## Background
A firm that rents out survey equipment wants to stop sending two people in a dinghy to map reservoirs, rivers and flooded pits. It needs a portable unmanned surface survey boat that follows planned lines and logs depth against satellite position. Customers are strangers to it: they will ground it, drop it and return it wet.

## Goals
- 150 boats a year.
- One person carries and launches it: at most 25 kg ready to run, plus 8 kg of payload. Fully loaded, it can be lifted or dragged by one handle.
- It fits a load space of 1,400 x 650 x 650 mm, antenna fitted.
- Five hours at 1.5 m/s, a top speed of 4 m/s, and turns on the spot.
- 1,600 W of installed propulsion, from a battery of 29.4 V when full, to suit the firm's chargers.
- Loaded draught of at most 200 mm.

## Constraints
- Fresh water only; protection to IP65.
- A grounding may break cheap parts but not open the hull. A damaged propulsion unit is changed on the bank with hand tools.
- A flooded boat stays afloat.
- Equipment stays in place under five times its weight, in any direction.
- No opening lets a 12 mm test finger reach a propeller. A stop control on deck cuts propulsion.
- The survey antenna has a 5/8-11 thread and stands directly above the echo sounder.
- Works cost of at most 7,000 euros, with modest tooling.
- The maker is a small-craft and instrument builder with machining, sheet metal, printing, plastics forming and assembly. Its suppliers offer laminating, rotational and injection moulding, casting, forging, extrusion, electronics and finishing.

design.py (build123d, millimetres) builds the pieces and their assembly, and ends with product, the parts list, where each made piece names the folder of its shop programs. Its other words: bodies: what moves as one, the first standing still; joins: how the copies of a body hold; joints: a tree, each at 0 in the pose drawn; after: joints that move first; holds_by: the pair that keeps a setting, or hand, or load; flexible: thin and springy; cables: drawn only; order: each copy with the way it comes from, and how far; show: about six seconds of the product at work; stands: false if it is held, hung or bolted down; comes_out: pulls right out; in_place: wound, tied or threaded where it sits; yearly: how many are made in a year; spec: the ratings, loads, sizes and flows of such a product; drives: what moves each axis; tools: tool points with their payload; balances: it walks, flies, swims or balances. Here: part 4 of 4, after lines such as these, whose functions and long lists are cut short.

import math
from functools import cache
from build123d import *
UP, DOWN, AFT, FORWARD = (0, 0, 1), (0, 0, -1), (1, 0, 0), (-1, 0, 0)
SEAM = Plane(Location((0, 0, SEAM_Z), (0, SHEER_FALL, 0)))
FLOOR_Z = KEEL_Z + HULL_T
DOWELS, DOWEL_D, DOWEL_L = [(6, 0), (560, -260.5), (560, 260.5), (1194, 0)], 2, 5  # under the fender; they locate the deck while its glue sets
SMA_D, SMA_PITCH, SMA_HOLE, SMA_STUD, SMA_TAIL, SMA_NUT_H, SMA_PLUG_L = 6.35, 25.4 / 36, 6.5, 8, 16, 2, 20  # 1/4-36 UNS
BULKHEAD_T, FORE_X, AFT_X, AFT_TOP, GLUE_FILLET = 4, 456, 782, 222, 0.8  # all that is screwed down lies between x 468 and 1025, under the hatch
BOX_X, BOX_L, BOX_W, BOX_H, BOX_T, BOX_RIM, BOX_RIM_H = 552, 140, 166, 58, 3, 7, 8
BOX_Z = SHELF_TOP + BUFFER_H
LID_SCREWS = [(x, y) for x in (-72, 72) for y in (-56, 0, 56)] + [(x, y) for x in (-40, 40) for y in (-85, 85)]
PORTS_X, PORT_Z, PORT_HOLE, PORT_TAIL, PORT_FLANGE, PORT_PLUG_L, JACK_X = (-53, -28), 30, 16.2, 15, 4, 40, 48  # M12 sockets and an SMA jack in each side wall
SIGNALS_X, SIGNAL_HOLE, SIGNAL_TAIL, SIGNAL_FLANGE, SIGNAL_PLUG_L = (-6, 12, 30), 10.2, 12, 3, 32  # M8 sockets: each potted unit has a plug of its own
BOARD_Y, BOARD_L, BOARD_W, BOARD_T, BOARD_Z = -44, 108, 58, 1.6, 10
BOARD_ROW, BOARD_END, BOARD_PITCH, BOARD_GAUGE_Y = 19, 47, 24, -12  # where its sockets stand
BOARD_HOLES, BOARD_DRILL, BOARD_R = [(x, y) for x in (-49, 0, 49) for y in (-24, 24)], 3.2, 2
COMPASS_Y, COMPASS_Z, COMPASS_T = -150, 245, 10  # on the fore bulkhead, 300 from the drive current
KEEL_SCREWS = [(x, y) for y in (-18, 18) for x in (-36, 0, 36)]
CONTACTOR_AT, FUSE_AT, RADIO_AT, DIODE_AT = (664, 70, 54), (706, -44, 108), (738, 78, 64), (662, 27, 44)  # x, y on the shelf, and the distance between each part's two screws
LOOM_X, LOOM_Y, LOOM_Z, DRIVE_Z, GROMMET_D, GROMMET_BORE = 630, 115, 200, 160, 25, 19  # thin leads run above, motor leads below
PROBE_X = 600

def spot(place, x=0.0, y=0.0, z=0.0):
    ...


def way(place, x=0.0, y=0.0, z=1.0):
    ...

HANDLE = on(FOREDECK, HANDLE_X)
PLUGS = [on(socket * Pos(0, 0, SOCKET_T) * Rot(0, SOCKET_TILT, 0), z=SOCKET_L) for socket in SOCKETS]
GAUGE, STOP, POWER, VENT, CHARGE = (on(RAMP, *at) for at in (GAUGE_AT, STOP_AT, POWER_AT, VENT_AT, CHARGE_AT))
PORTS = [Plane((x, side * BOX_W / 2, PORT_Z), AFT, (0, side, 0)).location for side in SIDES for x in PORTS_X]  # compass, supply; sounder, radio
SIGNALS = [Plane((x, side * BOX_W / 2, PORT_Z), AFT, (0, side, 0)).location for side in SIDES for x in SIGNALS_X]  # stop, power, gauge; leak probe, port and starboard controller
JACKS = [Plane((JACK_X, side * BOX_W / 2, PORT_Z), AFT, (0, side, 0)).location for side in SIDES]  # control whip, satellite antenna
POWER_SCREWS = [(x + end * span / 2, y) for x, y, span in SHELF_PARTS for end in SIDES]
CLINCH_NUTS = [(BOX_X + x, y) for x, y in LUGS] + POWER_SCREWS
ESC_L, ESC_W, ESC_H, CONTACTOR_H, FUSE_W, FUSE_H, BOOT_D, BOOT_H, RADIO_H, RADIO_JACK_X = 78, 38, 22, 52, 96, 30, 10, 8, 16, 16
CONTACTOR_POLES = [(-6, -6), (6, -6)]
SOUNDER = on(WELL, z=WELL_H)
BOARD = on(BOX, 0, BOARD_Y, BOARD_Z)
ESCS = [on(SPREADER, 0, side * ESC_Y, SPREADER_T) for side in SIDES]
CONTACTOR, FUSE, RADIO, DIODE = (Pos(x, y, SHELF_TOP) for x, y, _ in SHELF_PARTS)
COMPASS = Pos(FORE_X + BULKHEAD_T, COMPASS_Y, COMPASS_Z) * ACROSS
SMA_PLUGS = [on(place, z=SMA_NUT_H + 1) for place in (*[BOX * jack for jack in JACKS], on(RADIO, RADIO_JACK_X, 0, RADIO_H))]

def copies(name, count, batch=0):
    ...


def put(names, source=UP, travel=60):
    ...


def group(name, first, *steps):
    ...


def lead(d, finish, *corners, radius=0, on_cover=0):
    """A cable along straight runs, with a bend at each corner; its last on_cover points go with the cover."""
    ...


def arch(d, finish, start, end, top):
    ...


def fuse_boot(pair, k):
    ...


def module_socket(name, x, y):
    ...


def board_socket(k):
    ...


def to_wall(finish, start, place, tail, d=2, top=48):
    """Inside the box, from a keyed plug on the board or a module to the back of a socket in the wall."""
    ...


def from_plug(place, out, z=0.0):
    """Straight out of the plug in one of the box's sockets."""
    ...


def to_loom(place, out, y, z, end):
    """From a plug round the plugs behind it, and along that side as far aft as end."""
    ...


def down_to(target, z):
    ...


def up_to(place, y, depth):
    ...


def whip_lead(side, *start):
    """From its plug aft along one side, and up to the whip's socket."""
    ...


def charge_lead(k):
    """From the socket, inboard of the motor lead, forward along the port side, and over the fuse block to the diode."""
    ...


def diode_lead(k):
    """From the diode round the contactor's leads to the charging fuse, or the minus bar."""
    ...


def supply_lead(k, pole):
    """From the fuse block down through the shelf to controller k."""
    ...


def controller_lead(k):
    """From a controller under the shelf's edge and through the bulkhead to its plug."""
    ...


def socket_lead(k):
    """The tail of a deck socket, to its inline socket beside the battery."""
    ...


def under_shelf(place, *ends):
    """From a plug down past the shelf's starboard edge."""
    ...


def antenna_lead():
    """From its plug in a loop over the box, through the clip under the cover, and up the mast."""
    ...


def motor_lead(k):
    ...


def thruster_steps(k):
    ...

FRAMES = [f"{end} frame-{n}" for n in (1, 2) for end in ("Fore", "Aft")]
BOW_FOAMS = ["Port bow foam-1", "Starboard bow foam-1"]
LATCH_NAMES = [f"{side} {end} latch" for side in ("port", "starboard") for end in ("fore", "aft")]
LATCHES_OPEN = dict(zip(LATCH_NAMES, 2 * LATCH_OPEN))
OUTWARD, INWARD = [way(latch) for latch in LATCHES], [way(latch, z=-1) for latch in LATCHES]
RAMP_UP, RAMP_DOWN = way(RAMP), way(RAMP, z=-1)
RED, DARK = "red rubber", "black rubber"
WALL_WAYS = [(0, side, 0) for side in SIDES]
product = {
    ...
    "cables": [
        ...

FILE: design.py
        *[arch(7, RED, fuse_boot("contactor", k), spot(CONTACTOR, *CONTACTOR_POLES[k], CONTACTOR_H + BOOT_H), 244) for k in range(2)],
        *[supply_lead(k, pole) for k in range(2) for pole in range(2)],
        *[route(k) for route in (controller_lead, socket_lead, motor_lead, charge_lead, diode_lead) for k in range(2)],
        # From the box's plugs
        lead(4, "grey rubber", *from_plug(PORTS[0], -COMPASS_Y - BOX_W / 2 - PORT_PLUG_L), (BOX_X + PORTS_X[0], COMPASS_Y, COMPASS_Z), spot(COMPASS, z=COMPASS_T)),
        *[lead(2.5, (RED, DARK)[k], *to_loom(PORTS[1], 20, -6, z, fuse_boot("board", k).X)[:-1], (fuse_boot("board", k).X, -LOOM_Y, LOOM_Z + 12), *down_to(fuse_boot("board", k), LOOM_Z + 12))
          for k, z in enumerate((-1, 5))],
        lead(3, DARK, *to_loom(PORTS[1], 20, -2, -7, LOOM_X + 18), (LOOM_X + 18, 20, LOOM_Z + 22), *down_to(spot(CONTACTOR, -10, 8, CONTACTOR_H), LOOM_Z + 22)),
        lead(3.5, DARK, *to_loom(SIGNALS[0], 22, 1, -5, 1060), *up_to(STOP, 0, 30)),
        lead(3.5, DARK, *to_loom(SIGNALS[1], 18, 4.5, 2, 1068), *up_to(POWER, 0, 30)),
        lead(3, DARK, *to_loom(SIGNALS[2], 13, 4.5, -2.5, 1048), *up_to(GAUGE, 0, 8)),
        lead(4, "blue rubber", *from_plug(PORTS[2], 20), (BOX_X + PORTS_X[0], 143, 154), spot(SOUNDER, 0, 70, 34), spot(SOUNDER, 0, 38, 34)),
        under_shelf(SIGNALS[3], *down_to(Vector(PROBE_X, 0, FLOOR_Z + 8), 100)),
        *[under_shelf(SIGNALS[4 + k], spot(esc, -ESC_L / 2 - 30, 10, 14), spot(esc, -ESC_L / 2, 10, 14)) for k, esc in enumerate(ESCS)],
        lead(4, DARK, *to_loom(PORTS[3], 16, 0, -2, RADIO_AT[0] - RADIO_JACK_X), *down_to(spot(RADIO, -RADIO_JACK_X, 0, RADIO_H), LOOM_Z - 2)),
        whip_lead(-1, *[spot(SMA_PLUGS[0], z=SMA_PLUG_L + run) for run in (0, 11)], (LOOM_X, -LOOM_Y, LOOM_Z + 5)),
        whip_lead(1, *[spot(SMA_PLUGS[2], z=SMA_PLUG_L + run) for run in (0, 12)], (AFT_X - 26, LOOM_Y, LOOM_Z + 5)),
        antenna_lead(),
        # Inside the box
        *[to_wall("grey rubber", board_socket(k), PORTS[port], PORT_TAIL) for k, port in ((0, 1), (1, 1), (4, 2))],
        *[to_wall("grey rubber", board_socket(k), SIGNALS[port], SIGNAL_TAIL) for k, port in ((2, 0), (3, 1), (5, 3), (6, 4), (7, 5))],
        to_wall("grey rubber", spot(BOARD, BOARD_END, BOARD_GAUGE_Y, BOARD_T), SIGNALS[2], SIGNAL_TAIL),
        to_wall(RED, spot(BOARD, BOARD_END, 0, BOARD_T), PORTS[3], PORT_TAIL),
        *[to_wall("grey rubber", module_socket("autopilot", x, y), PORTS[port], PORT_TAIL) for x, y, port in ((-14, -15, 0), (28, 15, 3))],
        *[to_wall(DARK, module_socket(name, x, y), jack, SMA_TAIL, d=1.8) for name, x, y, jack in (("receiver", 0, 13, JACKS[0]), ("gnss", -14, -10, JACKS[1]))],
        arch(3.5, "grey rubber", spot(BOARD, -BOARD_END, 0, BOARD_T), module_socket("autopilot", -28, -15), BOX_Z + 50),
        *[arch(2.5, "grey rubber", module_socket("autopilot", x, y), module_socket(name, u, v), BOX_Z + 30) for x, y, name, u, v in ((0, 15, "gnss", 0, -10), (28, -15, "receiver", 0, -13))],
    ],
    "order": [
        *thruster_steps(0), *thruster_steps(1),  # each lead is threaded through the guard before its plug is wired on
        *[group(f"rail {k + 1}", f"Rail-{k + 1}", put(copies("Rail insert", 2, k), UP, 15)) for k in range(2)],
        *[group(f"cleat {k + 1}", f"Cleat-{k + 1}", put(copies("Cleat insert", 2, k), UP, 15)) for k in range(2)],
        group("well", "Sounder well-1", put(copies("Well insert", 4), UP, 15)),
        group("fore bulkhead", "Fore bulkhead-1", put(BOW_FOAMS, FORWARD, 20), put("@cleat 1", AFT, 20)),
        # The tray holds the rails at their distance, and the bulkhead's slots hold them on the centre line, while their glue sets
        group("battery bed", "Battery tray-1", put("@rail 1", DOWN, 20), put("@rail 2", DOWN, 20), put(copies("Tray screw", 4), UP, 40), put(copies("Battery cushion", 2), UP, 40)),
        group("aft bulkhead", "Aft bulkhead-1", put(copies("Grommet", 4), AFT, 15), put("@cleat 2", FORWARD, 20), put("@battery bed", AFT, 20), put(copies("Fore foam", 2), FORWARD, 20),
              put(copies("Side foam", 2), AFT, 20), *[put(copies("Cable clip", 2, k), WALL_WAYS[1 - k], 20) for k in range(2)]),
        group("shelf", "Shelf-1", put(copies("Clinch nut", len(CLINCH_NUTS)), DOWN, 10), put([*copies("Rubber mount", 4), "Shelf grommet-1"], UP, 20),
              put(["Contactor-1", "Fuse block-1", "Data radio-1", "Charge diode-1"], UP, 20), put(copies("Power screw", len(POWER_SCREWS)), UP, 70)),
        group("control box", "Control box-1", put(copies("Board insert", len(BOARD_HOLES)) + copies("Lid insert", len(LID_SCREWS))), put("Distribution board-1"), put(copies("Board screw", len(BOARD_HOLES))),
              put(["Autopilot-1", "Control receiver-1", "Satellite receiver-1"]),
              *[step for k in range(2) for step in (put(copies("Box socket", 2, k) + copies("Signal socket", 3, k), WALL_WAYS[k], 20),
                                                    put(copies("Socket nut", 2, k) + copies("Signal nut", 3, k), WALL_WAYS[1 - k], 16),
                                                    put(f"Box jack-{k + 1}", WALL_WAYS[1 - k], 16), put(f"Jack nut-{k + 1}", WALL_WAYS[k], 12))],
              put("Box vent-1", AFT, 15), put("Vent nut-1", FORWARD, 12), put("Box gasket-1", UP, 10), put("Box lid-1", UP, 10), put(copies("Lid screw", len(LID_SCREWS)), UP, 20)),
        *[group(f"foot {n}", f"Handle foot-{n}", put(f"Handle washer-{n}", way(HANDLE, z=-1), 10)) for n in (1, 2)],
        # Buttons and gauge go in from outside, each with its own plug first; the sockets are wired on the bench. All plugs and lugs are reached through the hatch
        group("deck", "Deck-1", put("Handle plate-1", way(HANDLE, z=-1), 30), put("@foot 1", way(HANDLE), 20), put("@foot 2", way(HANDLE), 20),
              put("Handle-1", way(HANDLE), 20), put(copies("Handle screw", 2), way(HANDLE, z=-1), 30),
              *[put(name, inward, 40) for name, inward in zip(copies("Latch plate", 4), INWARD)], put(copies("Socket plate", 2), RAMP_DOWN), put(copies("Drive socket", 2), RAMP_UP, 30),
              put(copies("Socket screw", 8), RAMP_UP, 40), put(["Stop button body-1", "Stop button head-1"], RAMP_UP, 45), put(["Battery gauge-1", "Power button-1", "Vent-1", "Charge socket-1"], RAMP_UP, 45),
              put(copies("Button nut", 2) + copies("Deck nut", 2), RAMP_DOWN, 45), put(copies("Whip socket", 2), DOWN), put(copies("Whip nut", 2), UP, 15)),
        group("mast", "Mast-1", put("Mast seal-1", DOWN, 25)),  # the ring is rolled over a sleeve on the thread, into the relief
        # The antenna's lead is dropped through the mast and turns with it; it is clipped last
        group("cover", "Cover-1", {"put": ["Edge strip-1"], "in_place": "wound"}, put(["Cover foam-1", "Mast ring-1"], DOWN, 100), put("Mast grommet-1", DOWN, 100), put("Mast gasket-1", UP, 10), put("Mast foot-1", UP, 10),
              put(copies("Mast screw", 4), UP, 30), put("@mast", UP, 25), put(["Antenna base-1", "Antenna dome-1"], UP, 25), put("Lead clip-1", DOWN, 100), put("Clip screw-1", DOWN, 100),
              *[put(f"{name}-{k + 1}", source[k], 35) for k in range(4) for name, source in (("Latch keeper", OUTWARD), ("Keeper screw", OUTWARD), ("Keeper washer", INWARD), ("Keeper nut", INWARD))]),
        # All that is glued
        {"put": ["Hull-1"]},
        put([*FRAMES, "Leak probe-1", "Heat spreader-1"], UP, 200), put(copies("Frame nut", 8), UP, 150), put("Keel plate-1", DOWN, 20), put(copies("Keel screw", len(KEEL_SCREWS)), DOWN, 20),
        *[put(name, UP, 220) for name in ("@well", "@fore bulkhead", "@aft bulkhead")], put("Compass-1", AFT, 20),
        put(copies("Seam dowel", len(DOWELS)), way(SEAM), 10), put("@deck", way(SEAM), 100), {"put": ["Fender-1"], "in_place": "wound"},  # laid round from the roll, like the edge strip
        # The rest goes in, and comes out again, through the hatch
        put("Well ring-1", UP, 240), put("Sounder-1", UP, 260), put(copies("Sounder screw", 4), UP, 240), put(copies("Motor controller", 2), UP, 240), put(copies("Spreader screw", 4), UP, 240),
        put("@shelf", UP, 180), put(copies("Shelf screw", 4), UP, 180), put("@control box", UP, 150), put(copies("Box screw", 4), UP, 150),
        *[put([*copies("Box plug", 2, k), *copies("Signal plug", 3, k), f"Coaxial plug-{k + 1}"], WALL_WAYS[k], 15) for k in range(2)], put("Coaxial plug-3", UP, 15),
        {"put": copies("Inline socket", 2), "path": [(30, 0, 0), (0, 0, 170)]}, put(copies("Inline plug", 2), FORWARD, 20),
        put("@thruster 1", DOWN, 60), put("@thruster 2", DOWN, 60), put(copies("P-clip", 2), DOWN, 20), put(copies("Thruster bolt", 8), DOWN, 110), put(copies("Drive plug", 2), way(PLUGS[0]), 30), put(copies("Whip", 2), UP, 20),
        put("Battery-1", UP, 200), {"put": copies("Battery strap", 2), "in_place": "wound"}, put("Battery plug-1", UP, 100), put("@cover", UP, 60),
        *[step for k in range(4) for step in (put([f"Latch anchor-{k + 1}", f"Latch strap-{k + 1}"], OUTWARD[k], 60), put(copies("Anchor screw", 2, k), OUTWARD[k], 60))],
    ],
    "show": [
        {"move": {"port propeller": 1440, "starboard propeller": 1440}, "seconds": 2, "steady": True},  # along a survey line
        {"move": {"port propeller": 2160, "starboard propeller": 720}, "seconds": 1, "steady": True},  # turning on the spot
        {"move": LATCHES_OPEN, "seconds": 0.7},
        {"move": {"cover": 120}, "seconds": 1},
        {"move": {"cover": 0}, "seconds": 1},
        {"move": dict.fromkeys(LATCH_NAMES, 0), "seconds": 0.7},
    ],
    "spec": {
        "size": [1205, 550, 565],
        "grams": 19500,
        "volts": 29.4, "watts": 1600, "ip": 65,
        "loads": [{"on": "Handle-1", "newtons": 270, "way": direction} for direction in (UP, FORWARD)],  # the boat with its payload, lifted and hanging
    },
}
